**Kick-off: 120 W brushless gearmotor for conveyor drives**

Our conveyor and roller-table customers want a compact brushless gearmotor that holds a set speed and fits their present machine plates. We expect to build 12,000 a year.

**Duty.** 120 W motor, 10:1 reduction. Output speed 30 to 300 rpm in both directions, 3.6 N m continuous and 4.5 N m at starting. Belts pull the shaft with 400 N, 10 mm from its tip; thrust toward the motor reaches 150 N. It must last 5,000 hours at full load and speed.

**Machine side.** The frame is 90 mm square, cable entry excepted, with four M8 bolts on a 104 mm circle, entered from the motor side. The output shaft lies 18 mm off the frame's centre, in a 42 mm clearance hole. Pulleys have an 18 mm bore and a 6 x 6 x 25 key; the shaft ends 42 mm from the mounting face. The body may reach 140 mm behind that face. Mass: 4.5 kg at most.

**Driver side.** The existing cabinet driver supplies three phases from a 140 V DC link, and 12 V for position sensing. It runs the motor from 300 to 3,000 rpm and expects three signals 120 electrical degrees apart, through a 12-way plug of 4.2 mm pitch.

**Surroundings.** Indoors, IP40, mounted in any attitude, with no grease on the goods. Housings and any exposed metal of the motor must be earthed. People will pick the unit up by its cable, and it has to survive that.

**Service.** Motor and gearhead must part with hand tools, and the cable must be able to leave on any of the four sides.

**Cost.** Aim for 110 euros in parts and labour, without the driver.

**Resources.** We wind, assemble, machine and cut gears ourselves. Regional suppliers offer extrusion, forging, moulding, sintering, sheet metal, castings of every kind, stamping, heat treatment, coating and electronics.

# The design

**An output 18 mm off centre**

The belt load settles the output end, so I start there. The force of 400 N acts 32 mm in front of the mounting face. With bearing centres 6.5 and 40 mm behind the face, the span is 33.5 mm and the overhang 38.5 mm. The front bearing then carries 400 x 72 / 33.5 = 860 N and the rear one 460 N. Tooth force adds up to 120 N in front and 71 N behind, which makes 980 N and 531 N.

In front, a 6904 rated at 6.4 kN gives (6.4 / 0.98)³ = 279 million turns, or 15,000 hours at 300 rpm. Behind, a 698 would fit easily, but its 2.24 kN gives only about 4,200 hours, short of the 5,000 asked. A 6900 at 2.7 kN gives about 7,300 hours, so I take that. It also takes the 150 N of thrust, through the shaft's rear shoulder. That is 150 / 531 = 0.28 of its radial load, just under the ratio of about 0.3 at which thrust begins to cost life.

The offset rules out a coaxial planetary gear. A single pair of gears at 18 mm centres would need a pinion of only 36 / 11 = 3.3 mm. With 10 mm wide teeth its contact stress would be 475 x √(244 / (10 x 3.3) x 1.1), about 1,350 MPa, which leaves hardly any reserve even in hardened steel.

Two stages on a countershaft solve this: 11 to 44 teeth, then 16 to 40, exactly 10:1. The first stage is helical for quietness at 3,000 rpm, with normal module 0.7 and a 10 mm wide wheel. The second is spur, module 1 and 14 mm wide, and puts no thrust on the output. Its contact stress is 475 x √(180 / (14 x 16) x 1.4), about 500 MPa; the first stage comes to about 580 MPa. That is too near the limit of soft steel for a long life, so all gears are case-hardened 16MnCr5.

The countershaft stands 20.5 mm from the rotor and 28 mm from the output. The output wheel, 41.4 mm across, passes 0.5 mm in front of the rotor pinion's end and clears the drafted case wall by 1.1 mm at the closest. At the front, the countershaft and output bearings sit side by side. A 19 mm bearing beside the 37 mm one would leave no metal between their seats, since 9.5 + 18.5 = 28. A 688, 16 mm across, leaves 1.5 mm, and 0.5 mm at the mouth, between the two lead-ins. That is thin, and it stays open: whether both seats keep round under the 980 N has to be worked out before release. If they don't, the countershaft needs a smaller front bearing, or the two shafts must stand further apart, with new gears.

**Housings that 12,000 a year can pay for**

Milling four housings from bar would spend much of the cost aim on chips. At this volume die-casting tools pay, so case, plate and both motor brackets are A380, cast with draft and machined at seats, joints and screw holes. Mass points the same way. Case and plate hold at least 0.14 litre of metal; in iron they would add about 0.6 kg to a 4.0 kg budget and break the 4.5 kg limit.

Case and plate close metal to metal on an anaerobic sealant that adds no thickness. The M8 bolts therefore don't disturb the gear shafts' end play, which picked shims set to 0.1 to 0.2 mm. Lip seals on the output and rotor shafts keep the grease in the gearhead.

**The stack is the motor's skin**

A tube round the stator would be one more large piece to make and fit, and it would put a joint in the heat's way. I leave it out. The laminations are 89.6 mm across their flats, notched at the corners for the M8 heads and clamped between the brackets by four M4 screws. Each bracket laps over the stack by a 1.5 mm spigot. A slotted spring pin runs through every sheet into the rear bracket, earths them all and fixes their angle to the sensors.

I choose twelve slots and ten poles. Tooth coils have short heads, which saves length, and they can be needle-wound in place, which saves labour. The stack is 86 sheets of 0.5 mm, 43 mm long. Rated torque at the rotor is 0.4 N m, an air-gap shear of 0.4 / (2π x 0.025² x 0.043), about 2.4 kPa. That is mild for a closed motor without a fan.

Each tooth carries 32 turns of 0.65 mm wire. I estimate 0.365 N m/A, still to be tested. At 3,000 rpm that means 0.365 x 314 = 115 V, which leaves room under 140 V for resistance and switching. Rated torque then takes 1.1 A, and about 1.2 A with the motor's own losses.

The magnets are ten separate neodymium arcs, glued on a turned steel core under a thin stainless cover. A closed ring could crack as the core warms. The cover runs 0.5 mm from the stator bore.

The rotor has a 6002 bearing in front and a 6200 behind, preloaded by a wave spring at 31 x 2.6 = 80 N. Starting torque puts 0.5 / 0.0041 x tan 20° = 44 N of thrust on the helical pinion, so the spring holds. If a jam pushes harder, it goes solid after 0.75 mm and acts as the stop, with the sensing magnet still 0.75 mm off the bearing hub.

**Signals, current and a cable that gets pulled**

Three Hall latches read a separate ferrite ring behind the core. They stand 48 degrees apart, or 240 electrical, which gives signals 120 apart. A moulded carrier holds them on the sensor board.

The same board takes the phase current from the cable's plug to a receptacle, which meets three stator pins as the rear bracket closes. Nothing is soldered at that step, and the motor opens again for service.

The cable leaves at the side, so no gland adds to the length. A rubber grommet fills its notch. Behind it a moulded saddle squeezes the jacket from 9 to 7.1 mm and takes the pull. The earth core has the most slack, so it is the last to be loaded.

**Putting it together and taking it apart**

The gearhead is built from the case: seal and dowels, both shafts meshed and lowered together, shims, grease, plate. The motor starts from the front bracket: seal, wound stator, rotor, then the complete rear end with its sensors and cable.

The motor's 83 mm pilot enters the plate with an O-ring at its end. Two M2.5 screws hold the halves until the M8 bolts clamp them. The plate is tapped at all four corners, so the motor can be turned in 90 degree steps. To swap either half, take out the M8 bolts and the two small screws.

**Against the memo**

- Ratio 10: met by tooth count. 30 to 300 rpm follows from the driver's range; top speed at full load is to be tested in both directions.
- 120 W, 3.6 and 4.5 N m: to be tested. They rest on 90% gear efficiency (0.4 x 10 x 0.9 = 3.6) and on the estimated winding figures and temperature rise.
- 400 N and 150 N for 5,000 hours: the output bearings meet it by calculation, the weaker at about 7,300 hours. The thin wall between the front seats is still to be worked out; teeth, the other bearings, seals and the grease fill are to be tested.
- Frame, bolts, shaft and key: met, with 90 mm square, four 8.5 mm holes for M8 bolts on 104 mm, and an 18 mm shaft 18 mm off centre that ends at 42 mm and has a 6 x 25 mm keyway. The 40 mm boss clears the 42 mm hole by 1 mm all round.
- Length: met, 125 mm of the 140 allowed.
- Mass: 4.0 kg is booked against the limit of 4.5 kg; the pieces' masses still have to be added up to show it.
- Driver, sensor signals and plug: met in layout; the voltage reserve is to be tested.
- IP40, grease tightness in any attitude and earth continuity: to be tested.
- Lifting by the cable: to be tested.
- Separation by hand tools, four cable directions: met.
- 110 euros: not costed. Cast housings, a stack without a tube and coils wound in place serve it. The low air-gap shear suggests that a shorter stack is the first saving to try.

Two trade-offs remain. The corner notches take an M8 head and its hex key but no socket spanner, so nuts must go behind the machine's plate. And the rear output bearing is the weaker of the output's two; a larger belt pull would shorten its life quickly.

design.py (build123d, millimetres) builds the pieces and their assembly, and ends with product, the parts list, where each made piece names the folder of its shop programs. Its other words: bodies: what moves as one, the first standing still; joins: how the copies of a body hold; joints: a tree, each at 0 in the pose drawn; flexible: thin and springy; couples: gears, screws, belts and cables; cables: drawn only; order: each copy with the way it comes from, and how far; show: about six seconds of the product at work; stands: false if it is held, hung or bolted down; mounted: what a wall, door or bench holds; in_place: wound, tied or threaded where it sits; yearly: how many are made in a year; spec: the ratings, loads, sizes and flows of such a product; lead: screwed in along its way; drives: what moves each axis; tools: tool points with their payload. Part 1 of 2:

FILE: design.py
"""Brushless gearmotor, 120 W, 90 mm frame, with a parallel-shaft gearhead of ratio 10.

Housings and shafts are built about z, with z = 0 at the mounting face, x toward the cable and y toward the label.
"""
import functools
import math

from build123d import *


# Frame, and the stations along the shafts
FRAME = 90
FRAME_R = 7
BOLT_CIRCLE = 104  # four M8 mounting bolts, PCD 104
BOLT_D = 8.5
BOLT_XY = BOLT_CIRCLE / 2 * math.cos(math.radians(45))
BOLTS = [(x * BOLT_XY, y * BOLT_XY) for x, y in ((1, 1), (-1, 1), (-1, -1), (1, -1))]
OFFSET = 18  # of the output shaft above the rotor
SHAFT_TIP = 42
CASE_BACK = -37
PLATE_FRONT = CASE_BACK  # case and plate close metal to metal
FLANGE_FACE = -45
FLANGE_BACK = -55
STACK_FRONT = -62.5
SHEET = 0.5
SHEETS = 86  # nominal: the stack is counted to its height under the press, 43 +-0.25
STACK_BACK = STACK_FRONT - SHEETS * SHEET
MOTOR_BACK = -125

# Die castings
DRAFT_OUT = 0.7
DRAFT_IN = 1.5
DRAFT_PIN = 2.5
STOCK = 0.6  # on machined faces
BORE_STOCK = 0.3  # a side, at the mouth of a cored seat
LEAD_IN = 0.5
CAST_FILLET, PIN_FILLET, RIB_FILLET = 1, 0.6, 0.8
RIB_T, RIB_DRAFT = 3, 3

# Ball bearings: bore, outside, width
B6904 = (20, 37, 9)
B6002 = (15, 32, 9)
B6200 = (10, 30, 9)
B6900 = (10, 22, 6)
B698 = (8, 19, 6)
B688 = (8, 16, 5)
K5 = 0.005  # journals are ground k5, seats bored H7
END_PLAY = 0.1  # of both gear shafts, 0.1 to 0.2: each shim is picked by measure, in steps of 0.1
# Lip seals: shaft, outside, width
OUTPUT_SEAL = (20, 30, 5)
ROTOR_SEAL = (12, 22, 5)
# Parallel keys DIN 6885: width and height, length, depth in the shaft, depth in the hub
FIRST_KEY = (4, 8, 2.5, 1.8)
OUTPUT_KEY = (5, 10, 3, 2.3)
# Threads: diameter, pitch
M2_5 = (2.5, 0.45)
M3 = (3, 0.5)
M4 = (4, 0.7)
M2_5_CLEAR, M3_CLEAR, M4_CLEAR = 2.7, 3.2, 4.5

# Gears: normal module, teeth, profile shift, helix (right hand positive)
ROTOR_PINION = (0.7, 11, 0.4, 20)
FIRST_WHEEL = (0.7, 44, -0.4, -20)
COUNTER_PINION = (1, 16, 0.3, 0)
OUTPUT_WHEEL = (1, 40, -0.3, 0)
PRESSURE_ANGLE = 20
BACKLASH = 0.08  # of the module, off each gear's teeth
PRESS = 0.03  # interference of the wheels' seats
FIRST_BACK, FIRST_WIDTH, FIRST_BORE = -36.5, 10, 12
FIRST_FRONT = FIRST_BACK + FIRST_WIDTH
SECOND_BACK, SECOND_WIDTH, SECOND_BORE = -26, 14, 16
ROTOR_PINION_WIDTH = 11
COUNTER_PINION_WIDTH = 15
TOOTH_CHAMFER = 0.4


def pitch_d(gear):
    module, teeth, _, helix = gear
    return module * teeth / math.cos(math.radians(helix))


def tip_d(gear):
    return pitch_d(gear) + 2 * gear[0] * (1 + gear[2])


def polar(radius, angle):
    return radius * math.cos(math.radians(angle)), radius * math.sin(math.radians(angle))


FIRST_CENTRES = (pitch_d(ROTOR_PINION) + pitch_d(FIRST_WHEEL)) / 2
SECOND_CENTRES = (pitch_d(COUNTER_PINION) + pitch_d(OUTPUT_WHEEL)) / 2
COUNTER_ANGLE = 90 - math.degrees(math.acos((FIRST_CENTRES**2 + OFFSET**2 - SECOND_CENTRES**2) / (2 * FIRST_CENTRES * OFFSET)))
COUNTER_AT = polar(FIRST_CENTRES, COUNTER_ANGLE)
OUTPUT_AT = (0, OFFSET)
FRONT_BEARINGS = -11  # inner face of the two bearings in the case
REAR_BEARINGS = -37  # inner face of the two in the plate
OUTPUT_FLOOR, COUNTER_FLOOR = (FRONT_BEARINGS + size[2] + END_PLAY for size in (B6904, B688))
PLATE_BEARINGS = {OUTPUT_AT: B6900, COUNTER_AT: B698}

# Gear case
BOSS_D, BOSS_H, BOSS_EDGE = 40, 5, 0.5
BOSS_HOLE = 21
RECESS_D, RECESS_DEPTH = 83, 0.8
CASE_EDGE = 0.8
BOLT_CHAMFER = 0.5
CASE_WALL = 4.5  # its milled end is the land for an anaerobic flange sealant, which adds no thickness
BOLT_BOSS_D, SCREW_BOSS_D = 17, 6.6
CASE_FLOOR = -5.5
CASE_HUBS = FRONT_BEARINGS + 0.5
HUB_WALL = 4
HUB_PAD_AT, HUB_PAD = 37, (12, 38)  # joins the output hub to the wall
RIB_H = 4
CASE_RIBS = {0: 43, 45: 36, 135: 36, 225: 26}  # angle: reach
# Tall ribs where no gear runs, as angle: (start, end); four of them brace the bolts' bosses
WEBS = {**{a: (22.5, 43.5) for a in (165, 195, 255, 285)}, 225: (22.5, 46), **{a: (32, 46) for a in (45, 135, 315)}}
WEB_TOP, WEB_NOSE = -36, 2
OUTPUT_SEAL_SEAT = 3.5
RELIEF = 0.5  # under a bearing's inner ring
COUNTER_RELIEF_D = 13
SCREW_FAR, SCREW_NEAR = 40, 26
PLATE_SCREWS = [(x * SCREW_FAR, y * SCREW_NEAR) for x, y in ((1, 1), (-1, 1), (-1, -1), (1, -1))]
DOWELS = [(SCREW_NEAR, SCREW_FAR), (-SCREW_NEAR, -SCREW_FAR)]
DOWEL_D, DOWEL_L, DOWEL_IN, DOWEL_HOLE = 3, 10, 6, 7.5
CASE_THREAD, CASE_DRILL = 9, 11
LABEL = (64, 27, 0.1)
LABEL_R, LABEL_AT = 1.5, -18.5

# Gear plate
FIELD_W, FIELD_PITCH, FIELD_DEPTH = 21, 25.5, 0.5
PILOT_D, PILOT_H, PILOT_BORE = 83, 2, 70  # pilot 83 H8/f8
PILOT_PLAY = 0.09
GROOVE_BORE, GROOVE_DEPTH = 68, 2.1
PLATE_POCKET_D, PLATE_POCKET_DEPTH, PLATE_HUB_WALL = 62, 1, 5
PINION_HOLE = 11
SHIM_T = 0.5  # nominal, from 0.2 to 0.8
OUTPUT_SHIM, COUNTER_SHIM = (16, 21.9, SHIM_T), (13, 18.9, SHIM_T)  # DIN 988, outside d12
PLATE_SEAT = REAR_BEARINGS - B698[2] - SHIM_T
SINK_D, SINK = 6, 3.3  # for the plate screws' heads
DOWEL_TIGHT, DOWEL_SLIP = DOWEL_D - 0.03, DOWEL_D + 0.03
MOTOR_SCREW_NEAR, MOTOR_SCREW_FAR = 31.5, 42.1
# The plate is tapped at all four corners, so that the motor fits in steps of 90 degrees
MOTOR_THREADS = [(-MOTOR_SCREW_NEAR, MOTOR_SCREW_FAR), (-MOTOR_SCREW_FAR, -MOTOR_SCREW_NEAR), (MOTOR_SCREW_NEAR, -MOTOR_SCREW_FAR), (MOTOR_SCREW_FAR, MOTOR_SCREW_NEAR)]
MOTOR_SCREWS = MOTOR_THREADS[::2]  # they hold the gearhead until the M8 bolts clamp it

# Motor brackets
NOTCH_R = 7.5  # about each bolt: for an ISO 4762 M8 head on an ISO 7092 washer, and its key; the nuts go behind the machine's plate
FLANGE_EDGE = 0.4
LOBE_R = 5
STACK_D = 98
STACK_FLATS = 89.6
SPIGOT_D, SPIGOT_H = STACK_D + 0.05, 1.5
BRACKET_WALL = 4
TIES = [polar(44, 30 + 90 * k) for k in range(4)]
RIM_BOSS_D, TIE_BOSS_D = 9, 12.4  # round a thread or pin, and round a tie screw's head
# A slotted spring pin bites the edge of every sheet and goes on into the rear bracket: it earths the stack and clocks the sensors to it
BOND_AT, BOND_PIN, BOND_PROUD, BOND_HOLE = polar(44, 150), (4, 50, 0.5, 0.5), 1, 7.5  # the pin's diameter, length, wall and slot
BOND_POCKET_D, BOND_POCKET_FLOOR = 5.5, -116  # cores its boss from behind
TIE_WASHER, EARTH_WASHER = (4.3, 7, 0.5), (3.2, 5.5, 0.45)  # serrated: they lock, and bite through to earth
TIE_THREAD, TIE_DRILL = 11, 13.5
TIE_SEAT, TIE_POCKET_D = -113.5, 9.2
SCREW_POCKET_W, SCREW_SEAT = 5, -52
FRONT_SKIN, FRONT_FLOOR = -45.5, -50
FRONT_HUB = -61.5
FRONT_SEAT = -54
ROTOR_SEAL_SEAT, FRONT_HOLE = -48.5, 14
FRONT_RIBS, FRONT_RIB_H = [a + 90 * k for k in range(4) for a in (10, 55)], 2.5
SAVER_D, SAVER_FLOOR = 4.5, -48  # cored pockets beside the bolts
SAVERS = [polar(47.8, 45 + side + 90 * k) for k in range(4) for side in (-10.5, 10.5)]
ORING = (75, 1.5)
ORING_GROOVE_W, ORING_GROOVE_DEPTH = 2, 1.1
REAR_FLOOR, REAR_HUB = -121, -112
REAR_BEARING = -111  # its inner face
# Crest-to-crest wave spring with shim ends, 5.1 high when free, 31 N/mm: 80 N against 44 of the helix.
# Pressed solid by a jammed load, it is the rotor's rear stop and keeps the magnets off hub and sensors
WAVE = (24.4, 29.6, 0.35, 2.5)  # bore, outside, sheet, working height
WAVE_TURNS, WAVES = 3, 4
REAR_SEAT = REAR_BEARING - B6200[2] - WAVE[3]
REAR_EDGE = 1
REAR_RIBS, REAR_RIB_H = (60, 150, 210, 280), 1.5
POST_D, POST_TOP = 7, -118
SENSOR_MIDDLE = 177  # 18 degrees, or 90 electrical, from the axis of phase U at 195
POST_RADIUS, POST_ANGLES = 31.5, [SENSOR_MIDDLE + a for a in (-60, 0, 60)]
POSTS = [polar(POST_RADIUS, a) for a in POST_ANGLES]
POST_THREAD_END, POST_DRILL_END = -123.2, -124
EARTH_AT, EARTH_TOP, EARTH_TURN = (32, -20.5), -117.2, 200
CABLE_D = 9
CABLE_AT = -116.2  # where it leaves the rear bracket, behind the coils
CABLE_NOTCH, CABLE_NOTCH_FROM = 12.5, 40.3

# Cable clamp: drawn down on its posts, it squeezes the jacket from 9 to 7.1 over a cast rib
CLAMP_AT, CLAMP_SPAN, CLAMP_SEAT = 36, 20, -117
CLAMP_SCREWS = [(CLAMP_AT, side * CLAMP_SPAN / 2) for side in (1, -1)]
CLAMP_W, CLAMP_T, CLAMP_ARCH_T = 7, 2.6, 1.7
CLAMP_GAP_W, CLAMP_GAP_H = 10, 3.9
CLAMP_RIB_W, CLAMP_RIB_H = 2.5, 0.8
JACKET_END = 29

# Stator: 12 slots, tooth coils
SLOTS = 12
HALF_SLOT = 180 / SLOTS
STATOR_BORE = 50
TOOTH_W, SHOE_AT, YOKE_AT, SLOT_MOUTH, SLOT_R = 6.5, 27, 36, 2.5, 0.5
LINER_PLAY, LINER_T, LINER_DRAFT = 0.1, 0.9, 0.5
LAP, LAP_GAP, LAP_PLAY = 3, 0.5, 0.06  # the liners of one insulator enter those of the other
LINER_FULL = (SHEETS * SHEET - LAP - LAP_GAP) / 2
LINER_L = LINER_FULL + LAP
LAP_INSET = 0.7  # of the outer lip's inside, from the iron
INSULATOR_T, INSULATOR_BORE = 1.2, 51
FENCE_AT, FENCE_T, FRONT_FENCE_H, REAR_FENCE_H = 36.4, 1.1, 8, 5.5
CHEEK_AT, CHEEK_T, CHEEK_W, CHEEK_H = 26.5, 1.2, 10.6, 4.5
WIRE_D, ENAMEL_D = 0.65, 0.7
LAYERS = (9, 8, 7, 5, 3)  # turns, laid from the yoke's side: they step back from the bare iron of the slot's mouth
TURNS = sum(LAYERS)  # copper fills 36% of the lined slot
COIL_RAMP = 1.8  # over this length the layers step up to the coil's full build
COIL_CLEAR, COIL_GAP = 1.2, 2  # from the iron, and the winding needle's lane between two coils
# Each of U, V and W is one wire: its teeth from terminal to star point, the way it runs round the front fence, and its height there.
# Neighbours of one phase are wound against each other, and so are opposite teeth.
PHASES = {"blue": ((210, 180, 0, 30), 1, 2.5), "grey": ((240, 270, 60, 90), 1, 4.5), "purple": ((300, 330, 150, 120), -1, 6.5)}
WIRE_NOTCH_W, WIRE_NOTCH_SIDE = 1.5, 10  # a wire passes the fence so many degrees beside its tooth
LEAD_H, LEAD_NOTCHES = 4.5, (220, 244, 290)  # where the three starts pass the rear fence
# The wire's ends are wrapped on pins and dip-soldered: three terminals behind, the star point in front
PIN_D, PIN_L, PIN_PRESS, PIN_PITCH = 1.2, 9, 0.05, 3.96
PIN_BOSS_D, PIN_BOSS_H = 3.4, 4  # the holes are blind: 1.2 of solid plastic, and 5 along the surface, part a pin from the iron
TERMINALS_AT, STAR_AT = (-16.5, -37), (16.5, 37)
TERMINALS = [(TERMINALS_AT[0] + k * PIN_PITCH, TERMINALS_AT[1]) for k in (-1, 0, 1)]

# Rotor: 10 poles
CORE_FRONT, CORE_L, CORE_BORE = -64.5, 40.5, 17
CORE_FLANGE_D, CORE_FLANGE_T = 44.5, 1
POLES, MAGNET_GAP = 10, 0.3  # separate arcs, which the warm core can't put in hoop tension
MAGNET_BORE, MAGNET_D, MAGNET_L = 42, 48.3, 39
COVER_D, COVER_T = 49, 0.3
GLUE, MAGNET_GLUE = 0.08, 0.2  # on the diameter
SENSE_BORE, SENSE_D, SENSE_L = 14, 37, 5
ROTOR_COLLAR_D = 19.5
NECK_D, NECK_L, NECK_CONE = 6.8, 6.5, 4.5  # a hob of 40 runs out over neck and cone; the cone also leads the seal's lip on
KNURL = (-100, -76)  # under the core, drawn plain

# Shaft ends and the output shaft
CENTRE_D = 2.5  # centre holes, 60 degrees
SHOULDER_D, OUTPUT_SHOULDER_D = 10.5, 12.5  # behind the small bearings
SHAFT_D, SHAFT_L = 18, 34
SHAFT_PLAY = 0.01  # the middle of 18 h7
KEYWAY_W, KEYWAY_DEPTH, KEYWAY_L = 6, 3.5, 25  # for a parallel key 6 x 6 x 25
KEYWAY_TURN = 140
OUTPUT_COLLAR_D, OUTPUT_COLLAR_T, OUTPUT_WAIST_D = 24, 3, 15.5
WHEEL_SINK_D = 25
HUB_FRONT = FRONT_BEARINGS - OUTPUT_COLLAR_T
FIRST_KEY_AT = FIRST_BACK + FIRST_WIDTH / 2
OUTPUT_KEY_AT = HUB_FRONT - 1 - OUTPUT_KEY[1] / 2

# Hall sensors, their board and carrier
BOARD_T, BOARD_IN, BOARD_OUT, BOARD_END = 1.6, 19, 36, 1.5
BOARD_TAB, BOARD_TAB_R = (-23.5, -40), 3  # the corner that carries the phases' connectors
BOARD_TOP = POST_TOP + BOARD_T
# 48 degrees are 240 electrical: the signals lie 120 apart, and each switches 30 after a phase's voltage passes zero, in both directions
HALL_RADIUS, HALL_ANGLES = 21.2, [SENSOR_MIDDLE + a for a in (-48, 0, 48)]
HALL_BODY, HALL_HEIGHT = (1.5, 4.1, 3.1), 7.6  # TO-92 flat
HALL_PITCH, HALL_HOLE = 1.27, 0.75
CARRIER_T, CARRIER_IN, CARRIER_OUT = 2, 19.2, 23.5
CARRIER_ARM, CARRIER_EYE = 3.5, 7
TOWER, POCKET = (3.8, 6.6, 10.2), (2, 4.6, 9.3)
PEG_D, PEG_HOLE = 1.8, 2
PEGS = [polar(21.4, SENSOR_MIDDLE + a) for a in (-24, 24)]
SOCKET, SOCKET_AT = (6, 10.5, 3.7), (-2, 27.5)  # 5 ways at 1.5, side entry
HALL_PLUG, HALL_PLUG_PITCH = (6, 8.6, 2.4), 1.5
PLUG_IN, PLUG_GRIP = 4, 0.06

# The phases cross the board from the cable's plug to a receptacle, which meets the stator's pins as the rear bracket closes
PHASE_SOCKET, PHASE_SOCKET_AT, PHASE_PLUG = (7, 13, 4.5), (-2, -31), (7, 11, 3)
RECEPTACLE, RECEPTACLE_LEAD = (12, 4.4, 4.5), 0.7
LEG_D, LEG_HOLE, LEG_OUT, LEG_BACK = 0.9, 1.2, 0.8, 2
PHASE_LEGS = [(PHASE_SOCKET_AT[0] - LEG_BACK, PHASE_SOCKET_AT[1] + k * PIN_PITCH) for k in (1, 0, -1)]

# Grommet and earth terminal
GROMMET_LIP, GROMMET_IN, GROMMET_OUT = 1.4, 1, 1.5
GROMMET_NOSE, GROMMET_SQUEEZE, GROMMET_BORE = 5, 0.5, CABLE_D - 0.4
LUG_D, LUG_T, LUG_L, LUG_BARREL_D, LUG_BARREL_L = 5.5, 0.8, 9, 3, 4.5

# Plug: two rows of six at 4.2, Mini-Fit pattern
PLUG_PITCH, PLUG_WAYS = 4.2, 6
PLUG_BODY, PLUG_NOSE, SILO, CAVITY = (10, 26.4, 9.6), 9.6, 3.7, 2.9
CONTACT_L = 15
FILLED = [(0, 1), (1, 1), (3, 1), (4, 1), (5, 1), (0, 0), (3, 0), (4, 0), (5, 0)]  # column, row
PLUG_TURN, PLUG_LEADS = -25, 24

UP = (Align.CENTER, Align.CENTER, Align.MIN)
DOWN = (Align.CENTER, Align.CENTER, Align.MAX)


def level(z):
    return Plane.XY.offset(z)


def slope(length, degrees):
    return length * math.tan(math.radians(degrees))


def half_section(points):
    """Half the section of a round piece, from (diameter, z) corners."""
    with BuildSketch(Plane.XZ) as section:
        with BuildLine():
            Polyline(*[(d / 2, z) for d, z in points], close=True)
        make_face()
    return section.sketch


def turned(*points):
    """A solid of revolution whose first and last corners are joined to the axis."""
    with BuildPart() as solid:
        revolve(half_section([(0, points[0][1]), *[p for p in points if p[0]], (0, points[-1][1])]), Axis.Z)
    return solid.part


def cone(d, start, end, angle):
    """d across at start, narrowing by the angle toward end."""
    return turned((d, start), (d - 2 * slope(abs(end - start), angle), end))


def rounded(points, corner, radius):
    """A solid of revolution with one of its corners rounded."""
    with BuildSketch(Plane.XZ) as section:
        with BuildLine():
            Polyline(*[(d / 2, z) for d, z in [(0, points[0][1]), *points, (0, points[-1][1])]], close=True)
        make_face()
        fillet(section.vertices().sort_by_distance((points[corner][0] / 2, points[corner][1]))[0], radius)
    with BuildPart() as solid:
        revolve(section.sketch, Axis.Z)
    return solid.part


def core_pin(d, start, end, angle=DRAFT_PIN):
    """The room that a pin forms: d across at start, narrowing toward its rounded tip."""
    return rounded([(d, start), (d - 2 * slope(abs(end - start), angle), end)], 1, PIN_FILLET)


def hub(d, top, root):
    """A cast boss, d across at its top, that blends into the floor at root."""
    foot, under = d + 2 * slope(abs(root - top), DRAFT_IN), root + math.copysign(0.2, root - top)
    return rounded([(d, top), (foot, root), (foot + 2.2 * CAST_FILLET, root), (foot + 2.2 * CAST_FILLET, under)], 1, CAST_FILLET)


def seat(d, mouth, floor, lead=LEAD_IN):
    """A bored seat with its lead-in."""
    way = math.copysign(1, floor - mouth)
    return turned((d + 2 * lead, mouth - way), (d + 2 * lead, mouth), (d, mouth + way * lead), (d, floor))


def tapped(thread, mouth, full, drilled, point=True):
    """A blind tapped hole; the depths are signed."""
    d, core = thread[0], thread[0] - thread[1]
    tip = math.copysign(slope(core / 2, 31), drilled) if point else 0
    return turned((d, mouth), (d, mouth + full), (core, mouth + full), (core, mouth + drilled), (0, mouth + drilled + tip))


def frame_outline(z, size=FRAME):
    with BuildSketch(level(z)) as outline:
        RectangleRounded(size, size, FRAME_R - (FRAME - size) / 2)
    return outline.sketch


def notches(radius):
    """The four corners that are cut back for the mounting bolts' heads."""
    with BuildSketch() as corners:
        with PolarLocations(0, 4):
            with Locations((BOLT_XY - radius + FRAME / 4, BOLT_XY - radius + FRAME / 4)):
                RectangleRounded(FRAME / 2, FRAME / 2, radius)
    return corners.sketch


def bracket_outline(z, inset=0):
    with BuildSketch(level(z)) as outline:
        Rectangle(FRAME - 2 * inset, FRAME - 2 * inset)
        add(notches(NOTCH_R + inset), mode=Mode.SUBTRACT)
        fillet([v for v in outline.vertices() if max(abs(v.X), abs(v.Y)) > FRAME / 2 - inset - 0.01], LOBE_R - inset)
    return outline.sketch


def bracket_room(z, *bosses):
    """The inside of a bracket where it meets the stack; each kind of boss is (places, diameter)."""
    wall = FRAME / 2 - BRACKET_WALL
    with BuildSketch(level(z)) as room:
        Rectangle(2 * wall, 2 * wall)
        add(notches(NOTCH_R + BRACKET_WALL), mode=Mode.SUBTRACT)
        for places, d in bosses:
            with Locations(*places):
                Circle(d / 2, mode=Mode.SUBTRACT)
        fillet([v for v in room.vertices() if min(abs(v.X), abs(v.Y)) > BOLT_XY - NOTCH_R - BRACKET_WALL + 0.01], 2)
        fillet([v for v in room.vertices() if max(abs(v.X), abs(v.Y)) > wall - 0.01], 4)
    return room.sketch


def case_room(z):
    """The inside of the gear case at its joint."""
    with BuildSketch(level(z)) as room:
        Rectangle(FRAME - 2 * CASE_WALL, FRAME - 2 * CASE_WALL)
        with Locations(*BOLTS):
            Circle(BOLT_BOSS_D / 2, mode=Mode.SUBTRACT)
        with Locations(*PLATE_SCREWS, *DOWELS):
            Circle(SCREW_BOSS_D / 2, mode=Mode.SUBTRACT)
        add(room.faces().sort_by(SortBy.AREA)[-1], mode=Mode.REPLACE)
        fillet(room.vertices(), 2.2)
    return room.sketch


def drafted(outline, height, angle):
    """A prism on a level outline that narrows by its draft; height is signed."""
    pull = (0, 0, math.copysign(1, height))
    with BuildPart() as prism:
        extrude(outline, amount=abs(height), dir=pull)
        draft(prism.faces().sort_by(Axis.Z)[1:-1], Plane(outline.vertices()[0].center(), z_dir=pull), angle)
    return prism.part


def hollow(outline, depth):
    """The room that a core forms, with draft and a rounded floor edge."""
    with BuildPart() as room:
        add(drafted(outline, depth, DRAFT_IN))
        fillet(room.faces().sort_by(Axis.Z)[-1 if depth > 0 else 0].edges(), CAST_FILLET)
    return room.part


def pad(radius, angle, length, width, z):
    """A rectangle whose length lies along a radius."""
    with BuildSketch(level(z)) as outline:
        with Locations(polar(radius, angle)):
            Rectangle(length, width, rotation=angle)
    return outline.sketch


def ribs(angles, start, end, root, height, draft_angle=RIB_DRAFT, nose=0):
    """Radial ribs that blend into a floor; height is signed, and the inner end leans back by the angle nose."""
    foot = RIB_T / 2 + slope(abs(height), draft_angle)
    wide = foot + 1.1 * RIB_FILLET
    half = [(RIB_T / 2, root + height), (foot, root), (wide, root), (wide, root - math.copysign(0.2, height))]
    with BuildSketch(Plane.YZ.offset(start)) as section:
        with BuildLine():
            Polyline(*half, *[(-y, z) for y, z in reversed(half)], close=True)
        make_face()
        fillet(section.vertices().sort_by_distance((0, root))[:6].filter_by(lambda v: abs(abs(v.X) - foot) < 0.01), RIB_FILLET)
    with BuildPart() as rib:
        extrude(section.sketch, amount=end - start, dir=(1, 0, 0))
        if nose:
            split(bisect_by=Plane((start, 0, root), z_dir=(1, 0, -math.copysign(slope(1, nose), height))), keep=Keep.TOP)
    return [rib.part.rotate(Axis.Z, angle) for angle in angles]


@functools.cache
def gear_case_casting():
    joint = CASE_BACK - STOCK
    with BuildPart() as case:
        extrude(frame_outline(joint), amount=-joint, taper=DRAFT_OUT)
        fillet(case.faces().sort_by(Axis.Z)[-1].edges(), CASE_EDGE)
        add(cone(RECESS_D + 0.5, 0, -RECESS_DEPTH, 30), mode=Mode.SUBTRACT)
        with Locations(OUTPUT_AT):
            add(hub(BOSS_D - 2 * slope(BOSS_H + RECESS_DEPTH, DRAFT_IN), BOSS_H, -RECESS_DEPTH))
        fillet(case.faces().sort_by(Axis.Z)[-1].edges(), BOSS_EDGE)
        add(hollow(case_room(joint), CASE_FLOOR - joint), mode=Mode.SUBTRACT)
        # bearing hubs, tied to the walls by a pad and ribs
        add(drafted(pad(HUB_PAD_AT, 90, *HUB_PAD, CASE_FLOOR), CASE_HUBS - CASE_FLOOR, 3))
        with Locations(OUTPUT_AT):
            add(hub(B6904[1] + 2 * HUB_WALL, CASE_HUBS, CASE_FLOOR))
        with Locations(COUNTER_AT):
            add(hub(B688[1] + 2 * HUB_WALL, CASE_HUBS, CASE_FLOOR))
        for angle, reach in CASE_RIBS.items():
            add(ribs([angle], 0, reach, CASE_FLOOR, -RIB_H))
        with Locations(COUNTER_AT):
            add(ribs([270], 0, FRAME / 2 - 3, CASE_FLOOR, -RIB_H))
        for angle, (start, end) in WEBS.items():
            add(ribs([angle], start, end, CASE_FLOOR, WEB_TOP - CASE_FLOOR, DRAFT_IN, WEB_NOSE))
        # cored seats and bolt holes; the webs that part the cores are drilled away
        with Locations(OUTPUT_AT):
            add(core_pin(B6904[1] - 2 * BORE_STOCK, CASE_HUBS, OUTPUT_FLOOR - STOCK / 2), mode=Mode.SUBTRACT)
            add(core_pin(OUTPUT_SEAL[1] - 2 * BORE_STOCK, OUTPUT_FLOOR - 1, OUTPUT_SEAL_SEAT - STOCK / 2), mode=Mode.SUBTRACT)
        with Locations(COUNTER_AT):
            add(core_pin(B688[1] - 2 * BORE_STOCK, CASE_HUBS, COUNTER_FLOOR - STOCK / 2), mode=Mode.SUBTRACT)
        with Locations(*BOLTS):
            add(core_pin(BOLT_D - 0.4, joint, joint / 2 - 1), mode=Mode.SUBTRACT)
            add(core_pin(BOLT_D - 0.4, 0, joint / 2 + 1), mode=Mode.SUBTRACT)
            add(cone(BOLT_D + 2 * BOLT_CHAMFER, 0, -2 * BOLT_CHAMFER, 45), mode=Mode.SUBTRACT)
    return case.part


def make_gear_case():
    with BuildPart() as case:
        add(gear_case_casting())
        split(bisect_by=level(CASE_BACK), keep=Keep.TOP)
        with Locations(OUTPUT_AT):
            add(seat(B6904[1], CASE_HUBS, OUTPUT_FLOOR), mode=Mode.SUBTRACT)
            add(seat(OUTPUT_SEAL[1], OUTPUT_FLOOR, OUTPUT_SEAL_SEAT), mode=Mode.SUBTRACT)
            Cylinder(BOSS_HOLE / 2, 2 * BOSS_H, align=UP, mode=Mode.SUBTRACT)
        with Locations(COUNTER_AT):
            add(seat(B688[1], CASE_HUBS, COUNTER_FLOOR), mode=Mode.SUBTRACT)
            add(cone(COUNTER_RELIEF_D, CASE_HUBS, COUNTER_FLOOR + RELIEF, 0), mode=Mode.SUBTRACT)
        with Locations(*BOLTS):
            Cylinder(BOLT_D / 2, FRAME, mode=Mode.SUBTRACT)
        with Locations(*PLATE_SCREWS):
            add(tapped(M3, CASE_BACK, CASE_THREAD, CASE_DRILL), mode=Mode.SUBTRACT)
        with Locations(*DOWELS):
            add(turned((DOWEL_TIGHT + 0.6, CASE_BACK), (DOWEL_TIGHT, CASE_BACK + 0.3), (DOWEL_TIGHT, CASE_BACK + DOWEL_HOLE), (DOWEL_D - 0.2, CASE_BACK + DOWEL_HOLE),
                       (DOWEL_D - 0.2, CASE_BACK + DOWEL_HOLE + 1), (0, CASE_BACK + DOWEL_HOLE + 1 + slope(DOWEL_D / 2 - 0.1, 31))), mode=Mode.SUBTRACT)
    return case.part


@functools.cache
def gear_plate_casting():
    front, back = PLATE_FRONT + STOCK, FLANGE_FACE - STOCK
    with BuildSketch(level(front)) as outline:
        RectangleRounded(FRAME, FRAME, FRAME_R)
        with PolarLocations(FRAME / 2, 4):  # three shallow fields on each side
            with GridLocations(0, FIELD_PITCH, 1, 3):
                Trapezoid(FIELD_W + 2 * FIELD_DEPTH, 2 * FIELD_DEPTH, 45, rotation=90, mode=Mode.SUBTRACT)
    with BuildSketch(level(front)) as pocket:
        Circle(PLATE_POCKET_D / 2)
        for place, size in PLATE_BEARINGS.items():
            with Locations(place):
                Circle(size[1] / 2 + PLATE_HUB_WALL, mode=Mode.SUBTRACT)
        add(pocket.faces().sort_by(SortBy.AREA)[-1], mode=Mode.REPLACE)
        fillet(pocket.vertices(), 2)
    with BuildPart() as plate:
        add(drafted(outline.sketch, back - front, DRAFT_IN))
        add(hollow(pocket.sketch, PLATE_FRONT - PLATE_POCKET_DEPTH - front), mode=Mode.SUBTRACT)
        for place, size in PLATE_BEARINGS.items():
            with Locations(place):
                add(core_pin(size[1] - 2 * BORE_STOCK, front, PLATE_SEAT + STOCK / 2), mode=Mode.SUBTRACT)
        inner, outer, floor = GROOVE_BORE + 2 * BORE_STOCK, PILOT_D - 2 * BORE_STOCK, FLANGE_FACE + GROOVE_DEPTH - STOCK / 2
        with BuildSketch(Plane.XZ) as groove:
            add(half_section([(inner, back), (outer, back), (outer - 0.4, floor), (inner + 0.4, floor)]).rotate(Axis.X, -90))
            fillet(groove.vertices().group_by(Axis.Y)[-1], PIN_FILLET)
        revolve(axis=Axis.Z, mode=Mode.SUBTRACT)
        with Locations(*BOLTS):
            add(core_pin(BOLT_D - 0.4, front, back + 1.5), mode=Mode.SUBTRACT)
        with Locations(*PLATE_SCREWS):
            add(core_pin(SINK_D - 0.4, back, FLANGE_FACE + SINK - STOCK / 2), mode=Mode.SUBTRACT)
    return plate.part


def make_gear_plate():
    with BuildPart() as plate:
        add(gear_plate_casting())
        split(bisect_by=level(PLATE_FRONT), keep=Keep.BOTTOM)
        split(bisect_by=level(FLANGE_FACE), keep=Keep.TOP)
        floor = FLANGE_FACE + GROOVE_DEPTH
        revolve(half_section([(GROOVE_BORE, FLANGE_FACE), (PILOT_D + 0.6, FLANGE_FACE), (PILOT_D, FLANGE_FACE + 0.3), (PILOT_D, floor), (GROOVE_BORE, floor)]),
                Axis.Z, mode=Mode.SUBTRACT)
        for place, size in PLATE_BEARINGS.items():
            with Locations(place):
                add(seat(size[1], PLATE_FRONT, PLATE_SEAT), mode=Mode.SUBTRACT)
        for places, d in (([(0, 0)], PINION_HOLE), (BOLTS, BOLT_D), (PLATE_SCREWS, M3_CLEAR), (DOWELS, DOWEL_SLIP), (MOTOR_THREADS, M2_5[0])):
            with Locations(*places):
                Cylinder(d / 2, FRAME, align=DOWN, mode=Mode.SUBTRACT)
        with Locations(*PLATE_SCREWS):
            add(cone(SINK_D, FLANGE_FACE, FLANGE_FACE + SINK, 0), mode=Mode.SUBTRACT)
        with Locations(*DOWELS):
            add(cone(DOWEL_SLIP + 0.6, PLATE_FRONT, PLATE_FRONT - 0.4, 45), mode=Mode.SUBTRACT)
    return plate.part


@functools.cache
def front_bracket_casting():
    face, rim = FLANGE_FACE + STOCK, STACK_FRONT - STOCK
    with BuildPart() as bracket:
        add(drafted(frame_outline(face), FLANGE_BACK - face, DRAFT_OUT))
        add(drafted(bracket_outline(FLANGE_BACK, slope(face - FLANGE_BACK, DRAFT_OUT)), STACK_FRONT - SPIGOT_H - FLANGE_BACK, DRAFT_OUT))
        add(cone(SPIGOT_D - 2 * BORE_STOCK, STACK_FRONT - SPIGOT_H, rim, 5), mode=Mode.SUBTRACT)
        add(hollow(bracket_room(rim, (TIES, RIM_BOSS_D)), FRONT_FLOOR - rim), mode=Mode.SUBTRACT)
        add(hub(B6002[1] + 2 * HUB_WALL, FRONT_HUB, FRONT_FLOOR))
        add(ribs(FRONT_RIBS, B6002[1] / 2, FRAME / 2 - 2, FRONT_FLOOR, -FRONT_RIB_H))
        add(core_pin(B6002[1] - 2 * BORE_STOCK, FRONT_HUB, FRONT_SEAT - STOCK / 2), mode=Mode.SUBTRACT)
        top = FLANGE_FACE + PILOT_H + STOCK
        add(cone(PILOT_D + 4 * BORE_STOCK, face, top, 5))
        add(core_pin(PILOT_BORE + 0.6, top, FRONT_SKIN, 5), mode=Mode.SUBTRACT)
        add(core_pin(ROTOR_SEAL[1] - 2 * BORE_STOCK, FRONT_SEAT - 1, ROTOR_SEAL_SEAT - STOCK / 2), mode=Mode.SUBTRACT)
        with Locations(*BOLTS):
            add(core_pin(BOLT_D - 0.4, face, FLANGE_BACK + 1.5), mode=Mode.SUBTRACT)
        with Locations(*SAVERS):
            add(core_pin(SAVER_D, face, SAVER_FLOOR, 5), mode=Mode.SUBTRACT)
        with Locations(*TIES):
            add(core_pin(M4[0] - M4[1] - 0.1, rim, STACK_FRONT + TIE_THREAD, 2), mode=Mode.SUBTRACT)
    return bracket.part


def make_front_bracket():
    top, pilot = FLANGE_FACE + PILOT_H, PILOT_D - PILOT_PLAY
    with BuildPart() as bracket:
        add(front_bracket_casting())
        # flange face and pilot, with the O-ring's groove in its end
        revolve(half_section([(PILOT_BORE, top), (pilot - 0.6, top), (pilot, top - 0.3), (pilot, FLANGE_FACE), (2 * FRAME, FLANGE_FACE), (2 * FRAME, 0), (PILOT_BORE, 0)]),
                Axis.Z, mode=Mode.SUBTRACT)
        chamfer(bracket.faces().filter_by(Plane.XY).filter_by_position(Axis.Z, FLANGE_FACE - 0.1, FLANGE_FACE + 0.1)[0].outer_wire().edges(), FLANGE_EDGE)
        with BuildSketch(level(top)):
            Circle((sum(ORING) + ORING_GROOVE_W) / 2)
            Circle((sum(ORING) - ORING_GROOVE_W) / 2, mode=Mode.SUBTRACT)
        extrude(amount=-ORING_GROOVE_DEPTH, mode=Mode.SUBTRACT)
        add(seat(SPIGOT_D, STACK_FRONT - SPIGOT_H, STACK_FRONT, 0.3), mode=Mode.SUBTRACT)
        add(seat(B6002[1], FRONT_HUB, FRONT_SEAT), mode=Mode.SUBTRACT)
        add(seat(ROTOR_SEAL[1], FRONT_SEAT, ROTOR_SEAL_SEAT), mode=Mode.SUBTRACT)
        for places, d in (([(0, 0)], FRONT_HOLE), (BOLTS, BOLT_D), (MOTOR_SCREWS, M2_5_CLEAR)):
            with Locations(*places):
                Cylinder(d / 2, FRAME, align=DOWN, mode=Mode.SUBTRACT)
        with Locations(*TIES):
            add(tapped(M4, STACK_FRONT, TIE_THREAD, TIE_DRILL), mode=Mode.SUBTRACT)
        with BuildSketch(level(FLANGE_BACK)):  # the screws' heads lie 0.5 under the M8 bolts' seats, and a wall parts them from the holes
            for x, y in MOTOR_SCREWS:
                with Locations((x, y + math.copysign(SCREW_POCKET_W, y))):
                    SlotCenterToCenter(2 * SCREW_POCKET_W, SCREW_POCKET_W, rotation=90)
        extrude(amount=SCREW_SEAT - FLANGE_BACK, mode=Mode.SUBTRACT)
    return bracket.part


def cable_notch(x, width, top, angle=0):
    """The U that holds the grommet, seen along the cable."""
    flare = slope(top - CABLE_AT, angle)
    with BuildSketch(Plane.YZ.offset(x)) as notch:
        with BuildLine():
            Polyline((-width / 2, CABLE_AT), (-width / 2 - flare, top), (width / 2 + flare, top), (width / 2, CABLE_AT))
            ThreePointArc((width / 2, CABLE_AT), (0, CABLE_AT - width / 2), (-width / 2, CABLE_AT))
        make_face()
    return notch.sketch


def grommet_way():
    """The notch for the cable, through the rear bracket's wall."""
    with BuildPart() as way:
        extrude(cable_notch(CABLE_NOTCH_FROM, CABLE_NOTCH, STACK_BACK + STOCK, DRAFT_IN), amount=3 * BRACKET_WALL, dir=(1, 0, 0))
    return way.part


@functools.cache
def rear_bracket_casting():
    rim = STACK_BACK + STOCK
    with BuildPart() as bracket:
        add(drafted(bracket_outline(rim), MOTOR_BACK - rim, DRAFT_OUT))
        fillet(bracket.faces().sort_by(Axis.Z)[0].edges(), REAR_EDGE)
        extrude(bracket_outline(rim), amount=SPIGOT_H - STOCK, taper=DRAFT_PIN)
        add(cone(SPIGOT_D - 2 * BORE_STOCK, STACK_BACK + SPIGOT_H, rim, 5), mode=Mode.SUBTRACT)
        add(hollow(bracket_room(rim, (TIES, TIE_BOSS_D), ([BOND_AT], RIM_BOSS_D)), REAR_FLOOR - rim), mode=Mode.SUBTRACT)
        add(hub(B6200[1] + 6, REAR_HUB, REAR_FLOOR))
        with Locations(*POSTS):
            add(hub(POST_D, POST_TOP + STOCK / 2, REAR_FLOOR))
        with Locations(EARTH_AT):
            add(hub(POST_D, EARTH_TOP + STOCK / 2, REAR_FLOOR))
        # the clamp's posts, joined to the wall, and the rib that bites the jacket
        with Locations(*CLAMP_SCREWS):
            add(hub(POST_D, CLAMP_SEAT, REAR_FLOOR))
            add(ribs([0], 0, FRAME / 2 - 2 - CLAMP_AT, REAR_FLOOR, CLAMP_SEAT - REAR_FLOOR))
        add(drafted(pad(CLAMP_AT, 0, CLAMP_RIB_W, CLAMP_SPAN, REAR_FLOOR), CLAMP_RIB_H, 30))
        add(ribs(REAR_RIBS, B6200[1] / 2, FRAME / 2 - 2, REAR_FLOOR, REAR_RIB_H))
        add(core_pin(B6200[1] - 2 * BORE_STOCK, REAR_HUB, REAR_SEAT + STOCK / 2), mode=Mode.SUBTRACT)
        with Locations(*TIES):
            add(core_pin(TIE_POCKET_D, MOTOR_BACK, TIE_SEAT), mode=Mode.SUBTRACT)
            add(core_pin(M4_CLEAR - 0.3, rim, TIE_SEAT + 1.5), mode=Mode.SUBTRACT)
        with Locations(BOND_AT):
            add(core_pin(BOND_POCKET_D, MOTOR_BACK, BOND_POCKET_FLOOR), mode=Mode.SUBTRACT)
            add(core_pin(BOND_PIN[0] - 2 * BORE_STOCK, rim, STACK_BACK - BOND_HOLE), mode=Mode.SUBTRACT)
        add(grommet_way(), mode=Mode.SUBTRACT)
    return bracket.part


def make_rear_bracket():
    with BuildPart() as bracket:
        add(rear_bracket_casting())
        add(seat(SPIGOT_D, STACK_BACK + SPIGOT_H, STACK_BACK, 0.3), mode=Mode.SUBTRACT)
        add(seat(B6200[1], REAR_HUB, REAR_SEAT), mode=Mode.SUBTRACT)
        with Locations(*TIES):
            add(cone(M4_CLEAR, STACK_BACK, MOTOR_BACK, 0), mode=Mode.SUBTRACT)
        for places, top in ((POSTS, POST_TOP), ([EARTH_AT], EARTH_TOP)):
            with Locations(*places):
                add(cone(POST_D + 1, top, top + 1, 0), mode=Mode.SUBTRACT)
        for places, top in ((POSTS, POST_TOP), ([EARTH_AT], EARTH_TOP), (CLAMP_SCREWS, CLAMP_SEAT)):
            with Locations(*places):
                add(tapped(M3, top, POST_THREAD_END - top, POST_DRILL_END - top, point=False), mode=Mode.SUBTRACT)
        with Locations(BOND_AT):
            d, floor = BOND_PIN[0], STACK_BACK - BOND_HOLE
            add(turned((d + 2 * LEAD_IN, STACK_BACK), (d, STACK_BACK - LEAD_IN), (d, floor), (0, floor - slope(d / 2, 20))), mode=Mode.SUBTRACT)
    return bracket.part


def slot_corners(inset=0):
    """One winding slot about the x axis, from its mouth round the side of +y."""
    side = [Vector(u, -TOOTH_W / 2 - inset).rotate(Axis.Z, HALF_SLOT) for u in (SHOE_AT + inset, YOKE_AT - inset)]
    lip = (SHOE_AT + inset - SLOT_MOUTH / 2 * math.sin(math.radians(HALF_SLOT))) / math.cos(math.radians(HALF_SLOT))
    half = [(STATOR_BORE / 2 - 1.5, SLOT_MOUTH / 2), (lip, SLOT_MOUTH / 2), *[(p.X, p.Y) for p in side]]
    return [*half, ((YOKE_AT - inset) / math.cos(math.radians(HALF_SLOT)), 0), *[(x, -y) for x, y in reversed(half)]]


def slot_outline(inset=0, mouth=True):
    corners = slot_corners(inset)
    with BuildSketch() as slot:
        Polygon(*(corners if mouth else corners[1:-1]), align=None)
        if inset < LINER_T:
            fillet([v for v in slot.vertices() if abs(v.Y) > SLOT_MOUTH], SLOT_R)
    return slot.sketch


def make_lamination():
    with BuildPart() as sheet:
        with BuildSketch():
            Rectangle(STACK_FLATS, STACK_FLATS)
            Circle(STACK_D / 2, mode=Mode.INTERSECT)
            add(notches(NOTCH_R), mode=Mode.SUBTRACT)
            Circle(STATOR_BORE / 2, mode=Mode.SUBTRACT)
            with PolarLocations(0, SLOTS, HALF_SLOT):
                add(slot_outline(), mode=Mode.SUBTRACT)
            with Locations(*TIES):
                Circle(M4_CLEAR / 2, mode=Mode.SUBTRACT)
            with Locations(BOND_AT):
                Circle(BOND_PIN[0] / 2, mode=Mode.SUBTRACT)
        extrude(amount=SHEET)
    return sheet.part


@functools.cache
def slot_cores(depth):
    """The twelve rooms for the coils inside an insulator's liners."""
    with BuildPart() as one:
        add(drafted(slot_outline(LINER_PLAY + LINER_T), -depth, LINER_DRAFT))
        extrude(slot_outline(LINER_PLAY + LINER_T), amount=INSULATOR_T)
    with BuildPart() as cores:
        with PolarLocations(0, SLOTS, HALF_SLOT):
            add(one.part)
    return cores.part


def fence_outline(radius, z):
    with BuildSketch(level(z)) as outline:
        RegularPolygon(radius, SLOTS, major_radius=False, rotation=HALF_SLOT)
    return outline.sketch


def insulator_frame(fence_h, pins, wire_notches):
    """What an insulator has above the stack's end at z = 0: plate, fence, cheeks and the pins' boss; a notch is (angle, the wire's height)."""
    (first, y), (last, _) = pins[0], pins[-1]
    cheek = drafted(pad(CHEEK_AT + CHEEK_T / 2, 0, CHEEK_T, CHEEK_W, INSULATOR_T), CHEEK_H - INSULATOR_T, 1)
    with BuildSketch() as boss:
        with Locations(((first + last) / 2, y)):
            if first == last:
                Circle(PIN_BOSS_D / 2)
            else:
                SlotCenterToCenter(last - first, PIN_BOSS_D)
                with Locations(((last - first) / 2, 0)):  # its near end runs into the fence
                    Rectangle(PIN_BOSS_D, 2 * PIN_BOSS_D, align=(Align.CENTER, Align.MAX))
    with BuildPart() as frame:
        extrude(fence_outline(FENCE_AT, 0), amount=fence_h, taper=LINER_DRAFT)
        add(drafted(boss.sketch, PIN_BOSS_H, 1))
        with Locations(((first + last) / 2, y)):
            Box(last - first + PIN_BOSS_D - 1, 3 * PIN_BOSS_D, INSULATOR_T, align=(Align.CENTER, Align.MAX, Align.MIN))
        add(drafted(fence_outline(FENCE_AT - FENCE_T + 0.1, fence_h), INSULATOR_T - fence_h, LINER_DRAFT), mode=Mode.SUBTRACT)
        Cylinder(INSULATOR_BORE / 2, 2 * fence_h, mode=Mode.SUBTRACT)
        with PolarLocations(0, SLOTS):
            add(cheek)
        for angle, height in wire_notches:
            add(drafted(pad(FENCE_AT - 0.3, angle, 3 * FENCE_T, WIRE_NOTCH_W, height - WIRE_D / 2 - 0.1), fence_h, -1), mode=Mode.SUBTRACT)
        with Locations(*pins):
            add(cone(PIN_D - PIN_PRESS, PIN_BOSS_H, INSULATOR_T, 0), mode=Mode.SUBTRACT)
            add(cone(PIN_D + 0.5, PIN_BOSS_H, PIN_BOSS_H - 0.4, 45), mode=Mode.SUBTRACT)
    return frame.part


def front_notches(teeth, way):
    """Where a phase's wire passes the front fence: out after its second coil, in before its third, and out to the star point."""
    to_star = math.copysign(1, math.degrees(math.atan2(STAR_AT[1], STAR_AT[0])) - teeth[3])
    return [tooth + side * WIRE_NOTCH_SIDE for tooth, side in zip(teeth[1:], (way, -way, to_star))]


@functools.cache
def make_insulator():
    """The front one. Its notches keep each phase's crossover at a height of its own; its liners end in the outer lip of the lap."""
    with BuildPart() as liner:
        add(drafted(slot_outline(LINER_PLAY, mouth=False), -LINER_L, LINER_DRAFT))
        with Locations((0, 0, -LINER_FULL)):
            add(drafted(slot_outline(LAP_INSET), -LAP, -LINER_DRAFT), mode=Mode.SUBTRACT)
    with BuildPart() as insulator:
        add(insulator_frame(FRONT_FENCE_H, [STAR_AT], [(angle, height) for teeth, way, height in PHASES.values() for angle in front_notches(teeth, way)]))
        with PolarLocations(0, SLOTS, HALF_SLOT):
            add(liner.part)
        add(slot_cores(LINER_FULL), mode=Mode.SUBTRACT)
    return insulator.part


@functools.cache
def make_terminal_insulator():
    """The rear one, which is fitted turned over. It carries the three terminal pins; its liners end in the inner lip of the lap."""
    with BuildPart() as liner:
        add(drafted(slot_outline(LINER_PLAY, mouth=False), -LINER_FULL, LINER_DRAFT))
        with Locations((0, 0, -LINER_FULL)):
            add(drafted(slot_outline(LAP_INSET + LAP_PLAY, mouth=False), -LAP, LINER_DRAFT))
    with BuildPart() as insulator:
        add(insulator_frame(REAR_FENCE_H, [(x, -y) for x, y in TERMINALS], [(-angle, LEAD_H) for angle in LEAD_NOTCHES]))
        with PolarLocations(0, SLOTS, HALF_SLOT):
            add(liner.part)
        add(slot_cores(LINER_L), mode=Mode.SUBTRACT)
    return insulator.part


def coil_build(radius):
    """How thick a coil is wound at that distance from the axis."""
    return slope(radius, HALF_SLOT) - COIL_GAP / 2 - TOOTH_W / 2 - COIL_CLEAR


def make_coil():
    """The turns on the tooth that points along x, drawn as one body that fills their room; z = 0 is the middle of the stack."""
    wide, long = TOOTH_W + 2 * COIL_CLEAR, SHEETS * SHEET + 2 * INSULATOR_T
    outer = YOKE_AT - COIL_CLEAR
    inner = outer - LAYERS[0] * ENAMEL_D
    with BuildPart() as coil:
        for radius, build in ((inner, ENAMEL_D), (inner + COIL_RAMP, coil_build(inner + COIL_RAMP)), (outer, coil_build(outer))):
            with BuildSketch(Plane.YZ.offset(radius)):
                RectangleRounded(wide + 2 * build, long + 2 * build, build)
        loft(ruled=True)
        Box(FRAME, wide, long, mode=Mode.SUBTRACT)
    return coil.part


def twist(gear, length):
    """Degrees by which a helical tooth turns over that length."""
    return math.degrees(slope(length, gear[3]) / (pitch_d(gear) / 2))


def tooth_gaps(gear, start, end):
    """The involute gaps of a gear between two stations; midway a tooth points along x."""
    module, teeth, shift, helix = gear
    radius = pitch_d(gear) / 2
    pressure = math.atan(slope(1, PRESSURE_ANGLE) / math.cos(math.radians(helix)))
    base, root = radius * math.cos(pressure), radius - module * (1.25 - shift)
    involute = lambda angle: math.tan(angle) - angle
    half_tooth = (math.pi / 2 + 2 * slope(shift, PRESSURE_ANGLE) - BACKLASH) / teeth + involute(pressure)
    low, high = max(base + 0.01, root + 0.3 * module), tip_d(gear) / 2 + 0.1 * module
    radii = [low + (high - low) * (k / 5) ** 1.5 for k in range(6)]
    flank = [polar(r, 180 / teeth - math.degrees(half_tooth - involute(math.acos(base / r)))) for r in radii]
    other, spare = [(x, -y) for x, y in flank], 0.2 * bool(helix)
    with BuildSketch(level(start - spare)) as gap:
        with BuildLine():
            Spline(*flank)
            Spline(*other)
            ThreePointArc(flank[0], (root, 0), other[0])
            Polyline(flank[-1], (high + module, 0), other[-1])
        make_face()
    length = end - start + 2 * spare
    with BuildPart() as one:
        if helix:
            add(Solid.extrude_linear_with_rotation(gap.sketch.face(), (0, 0, 0), (0, 0, length), twist(gear, length)))
        else:
            extrude(gap.sketch, amount=length, dir=(0, 0, 1))
    return [one.part.rotate(Axis.Z, (k + 0.5) * 360 / teeth - twist(gear, length) / 2) for k in range(teeth)]


def rim(gear, start, end):
    d = tip_d(gear)
    return [(d - 2 * TOOTH_CHAMFER, start), (d, start + TOOTH_CHAMFER), (d, end - TOOTH_CHAMFER), (d - 2 * TOOTH_CHAMFER, end)]


def step_up(d, z, lead=LEAD_IN):
    """A diameter that starts at z with a chamfer."""
    return [(d - 2 * lead, z), (d, z + lead)]


def step_down(d, z, lead=LEAD_IN):
    """A diameter that ends at z with a chamfer."""
    return [(d, z - lead), (d - 2 * lead, z)]


# Outlines of the turned pieces, as (diameter, z) from the rear to the front
ROTOR_END = REAR_BEARING - B6200[2]
ROTOR_NECK = FIRST_FRONT - ROTOR_PINION_WIDTH - NECK_L
ROTOR_COLLAR = (CORE_FRONT, FRONT_SEAT - B6002[2])

ROTOR_OUTLINE = [
    *step_up(B6200[0] + K5, ROTOR_END), (B6200[0] + K5, REAR_BEARING),
    *step_up(SENSE_BORE - GLUE, REAR_BEARING), (SENSE_BORE - GLUE, STACK_BACK),
    *step_up(CORE_BORE + PRESS, STACK_BACK), (CORE_BORE + PRESS, ROTOR_COLLAR[0]),
    (ROTOR_COLLAR_D, ROTOR_COLLAR[0]), (ROTOR_COLLAR_D, ROTOR_COLLAR[1]),
    (B6002[0] + K5, ROTOR_COLLAR[1]), *step_down(B6002[0] + K5, FRONT_SEAT),
    (ROTOR_SEAL[0], FRONT_SEAT), (ROTOR_SEAL[0], ROTOR_NECK - NECK_CONE),
    (NECK_D, ROTOR_NECK), (NECK_D, ROTOR_NECK + NECK_L),
    (tip_d(ROTOR_PINION), ROTOR_NECK + NECK_L), *step_down(tip_d(ROTOR_PINION), FIRST_FRONT, TOOTH_CHAMFER),
]
COUNTER_PINION_FRONT = FIRST_FRONT + COUNTER_PINION_WIDTH
COUNTER_OUTLINE = [
    *step_up(B698[0] + K5, REAR_BEARINGS - B698[2]), (B698[0] + K5, REAR_BEARINGS),
    (SHOULDER_D, REAR_BEARINGS), (SHOULDER_D, FIRST_BACK),
    *step_up(FIRST_BORE + PRESS, FIRST_BACK), (FIRST_BORE + PRESS, FIRST_FRONT),
    *rim(COUNTER_PINION, FIRST_FRONT, COUNTER_PINION_FRONT),
    (SHOULDER_D - 0.5, COUNTER_PINION_FRONT), (SHOULDER_D - 0.5, FRONT_BEARINGS),
    (B688[0] + K5, FRONT_BEARINGS), *step_down(B688[0] + K5, FRONT_BEARINGS + B688[2]),
]
OUTPUT_OUTLINE = [
    *step_up(B6900[0] + K5, REAR_BEARINGS - B6900[2]), (B6900[0] + K5, REAR_BEARINGS),
    (OUTPUT_SHOULDER_D, REAR_BEARINGS), (OUTPUT_SHOULDER_D, REAR_BEARINGS + 0.5),
    *step_up(OUTPUT_WAIST_D, REAR_BEARINGS + 0.5), (OUTPUT_WAIST_D, SECOND_BACK - LEAD_IN),
    (SECOND_BORE + PRESS, SECOND_BACK), (SECOND_BORE + PRESS, HUB_FRONT),
    (OUTPUT_COLLAR_D, HUB_FRONT), (OUTPUT_COLLAR_D, FRONT_BEARINGS),
    (B6904[0] + K5, FRONT_BEARINGS), (B6904[0] + K5, SHAFT_TIP - SHAFT_L - 2),
    (SHAFT_D - SHAFT_PLAY, SHAFT_TIP - SHAFT_L), *step_down(SHAFT_D - SHAFT_PLAY, SHAFT_TIP),
]
WHEEL_HUB = HUB_FRONT - SECOND_BACK
FIRST_WHEEL_INSIDE = [(FIRST_BORE + 1, 0), (FIRST_BORE, LEAD_IN), (FIRST_BORE, FIRST_WIDTH - LEAD_IN), (FIRST_BORE + 1, FIRST_WIDTH)]
OUTPUT_WHEEL_INSIDE = [(SECOND_BORE + 1, 0), (SECOND_BORE, LEAD_IN), (SECOND_BORE, WHEEL_HUB - LEAD_IN), (SECOND_BORE + 1, WHEEL_HUB),
                       (WHEEL_SINK_D, WHEEL_HUB), (WHEEL_SINK_D, SECOND_WIDTH)]
CORE_OUTSIDE = [*step_up(CORE_FLANGE_D, 0, 0.3), (CORE_FLANGE_D, CORE_FLANGE_T), (MAGNET_BORE - MAGNET_GLUE, CORE_FLANGE_T), *step_down(MAGNET_BORE - MAGNET_GLUE, CORE_L)]
CORE_INSIDE = [(CORE_BORE + 1, 0), (CORE_BORE, LEAD_IN), (CORE_BORE, CORE_L - LEAD_IN), (CORE_BORE + 1, CORE_L)]
CENTRE_DEPTH = slope(CENTRE_D / 2, 60)


def between_centres(outline):
    rear, front = outline[0][1], outline[-1][1]
    return half_section([(0, rear + CENTRE_DEPTH), (CENTRE_D, rear), *outline, (CENTRE_D, front), (0, front - CENTRE_DEPTH)])


def key_seat(d, depth, z, width, length):
    """A keyway's floor, on the side of +x."""
    with BuildSketch(Plane.YZ.offset(d / 2 - depth)) as floor:
        with Locations((0, z)):
            SlotOverall(length, width, rotation=90)
    return floor.sketch


def make_rotor_shaft():
    with BuildPart() as shaft:
        revolve(between_centres(ROTOR_OUTLINE), Axis.Z)
        add(tooth_gaps(ROTOR_PINION, FIRST_FRONT - ROTOR_PINION_WIDTH, FIRST_FRONT), mode=Mode.SUBTRACT)
    return shaft.part


def make_countershaft():
    width, length, depth, _ = FIRST_KEY
    with BuildPart() as shaft:
        revolve(between_centres(COUNTER_OUTLINE), Axis.Z)
        add(tooth_gaps(COUNTER_PINION, FIRST_FRONT, COUNTER_PINION_FRONT), mode=Mode.SUBTRACT)
        extrude(key_seat(FIRST_BORE, depth, FIRST_KEY_AT, width, length), amount=width, mode=Mode.SUBTRACT)
    return shaft.part


def make_output_shaft():
    width, length, depth, _ = OUTPUT_KEY
    with BuildPart() as shaft:
        revolve(between_centres(OUTPUT_OUTLINE), Axis.Z)
        extrude(key_seat(SECOND_BORE, depth, OUTPUT_KEY_AT, width, length), amount=width, mode=Mode.SUBTRACT)
        extrude(key_seat(SHAFT_D, KEYWAY_DEPTH, SHAFT_TIP, KEYWAY_W, 2 * KEYWAY_L), amount=KEYWAY_W, mode=Mode.SUBTRACT)
    return shaft.part


def keyed_wheel(gear, width, inside, bore, key):
    with BuildPart() as wheel:
        revolve(half_section([*rim(gear, 0, width), *reversed(inside)]), Axis.Z)
        Box(bore / 2 + key[3], key[0], width, align=(Align.MIN, Align.CENTER, Align.MIN), mode=Mode.SUBTRACT)
        add(tooth_gaps(gear, 0, width), mode=Mode.SUBTRACT)
    return wheel.part


def make_first_wheel():
    return keyed_wheel(FIRST_WHEEL, FIRST_WIDTH, FIRST_WHEEL_INSIDE, FIRST_BORE, FIRST_KEY)


def make_output_wheel():
    return keyed_wheel(OUTPUT_WHEEL, SECOND_WIDTH, OUTPUT_WHEEL_INSIDE, SECOND_BORE, OUTPUT_KEY)


def make_rotor_core():
    with BuildPart() as core:
        revolve(half_section([*CORE_OUTSIDE, *reversed(CORE_INSIDE)]), Axis.Z)
    return core.part


def ring(bore, outside, width, edge=0):
    with BuildPart() as part:
        with BuildSketch():
            Circle(outside / 2)
            Circle(bore / 2, mode=Mode.SUBTRACT)
        extrude(amount=width)
        if edge:
            chamfer(part.edges().filter_by(GeomType.CIRCLE), edge)
    return part.part


def make_rotor_magnet():
    """One pole, about the x axis."""
    with BuildPart() as magnet:
        add(ring(MAGNET_BORE, MAGNET_D, MAGNET_L, LEAD_IN))
        for side in (1, -1):
            flank = Plane(origin=(0, 0, 0), z_dir=(*polar(1, side * (180 / POLES - 90)), 0))
            split(bisect_by=flank.offset(MAGNET_GAP / 2), keep=Keep.TOP)
    return magnet.part


def make_magnet_cover():
    # its welded seam is drawn flush
    return ring(COVER_D - 2 * COVER_T, COVER_D, MAGNET_L)


def make_sensing_magnet():
    return ring(SENSE_BORE, SENSE_D, SENSE_L, 0.3)


def make_label():
    with BuildPart() as label:
        with BuildSketch():
            RectangleRounded(*LABEL[:2], LABEL_R)
        extrude(amount=LABEL[2])
    return label.part


def board_outline():
    with BuildSketch() as outline:
        Circle(BOARD_OUT)
        with Locations(BOARD_TAB):
            RectangleRounded(BOARD_OUT, BOARD_IN, BOARD_TAB_R, align=Align.MIN)
        fillet(outline.vertices().sort_by_distance((BOARD_TAB[0], BOARD_TAB[1] + BOARD_IN * 2 / 3))[0], BOARD_TAB_R)
        Circle(BOARD_IN, mode=Mode.SUBTRACT)
        with Locations((BOARD_END, 0)):
            Rectangle(FRAME, FRAME, align=(Align.MAX, Align.CENTER), mode=Mode.INTERSECT)
    return outline.sketch


def make_sensor_board():
    with BuildPart() as board:
        with BuildSketch():
            add(board_outline())
            with Locations(*TERMINALS, *PHASE_LEGS):
                Circle(LEG_HOLE / 2, mode=Mode.SUBTRACT)
            with Locations(*POSTS):
                Circle(M3_CLEAR / 2, mode=Mode.SUBTRACT)
            with Locations(*PEGS):
                Circle(PEG_HOLE / 2, mode=Mode.SUBTRACT)
            with Locations(*[Pos(*polar(HALL_RADIUS, a)) * Rot(Z=a) for a in HALL_ANGLES]):
                with GridLocations(0, HALL_PITCH, 1, 3):
                    Circle(HALL_HOLE / 2, mode=Mode.SUBTRACT)
        extrude(amount=BOARD_T)
    return board.part
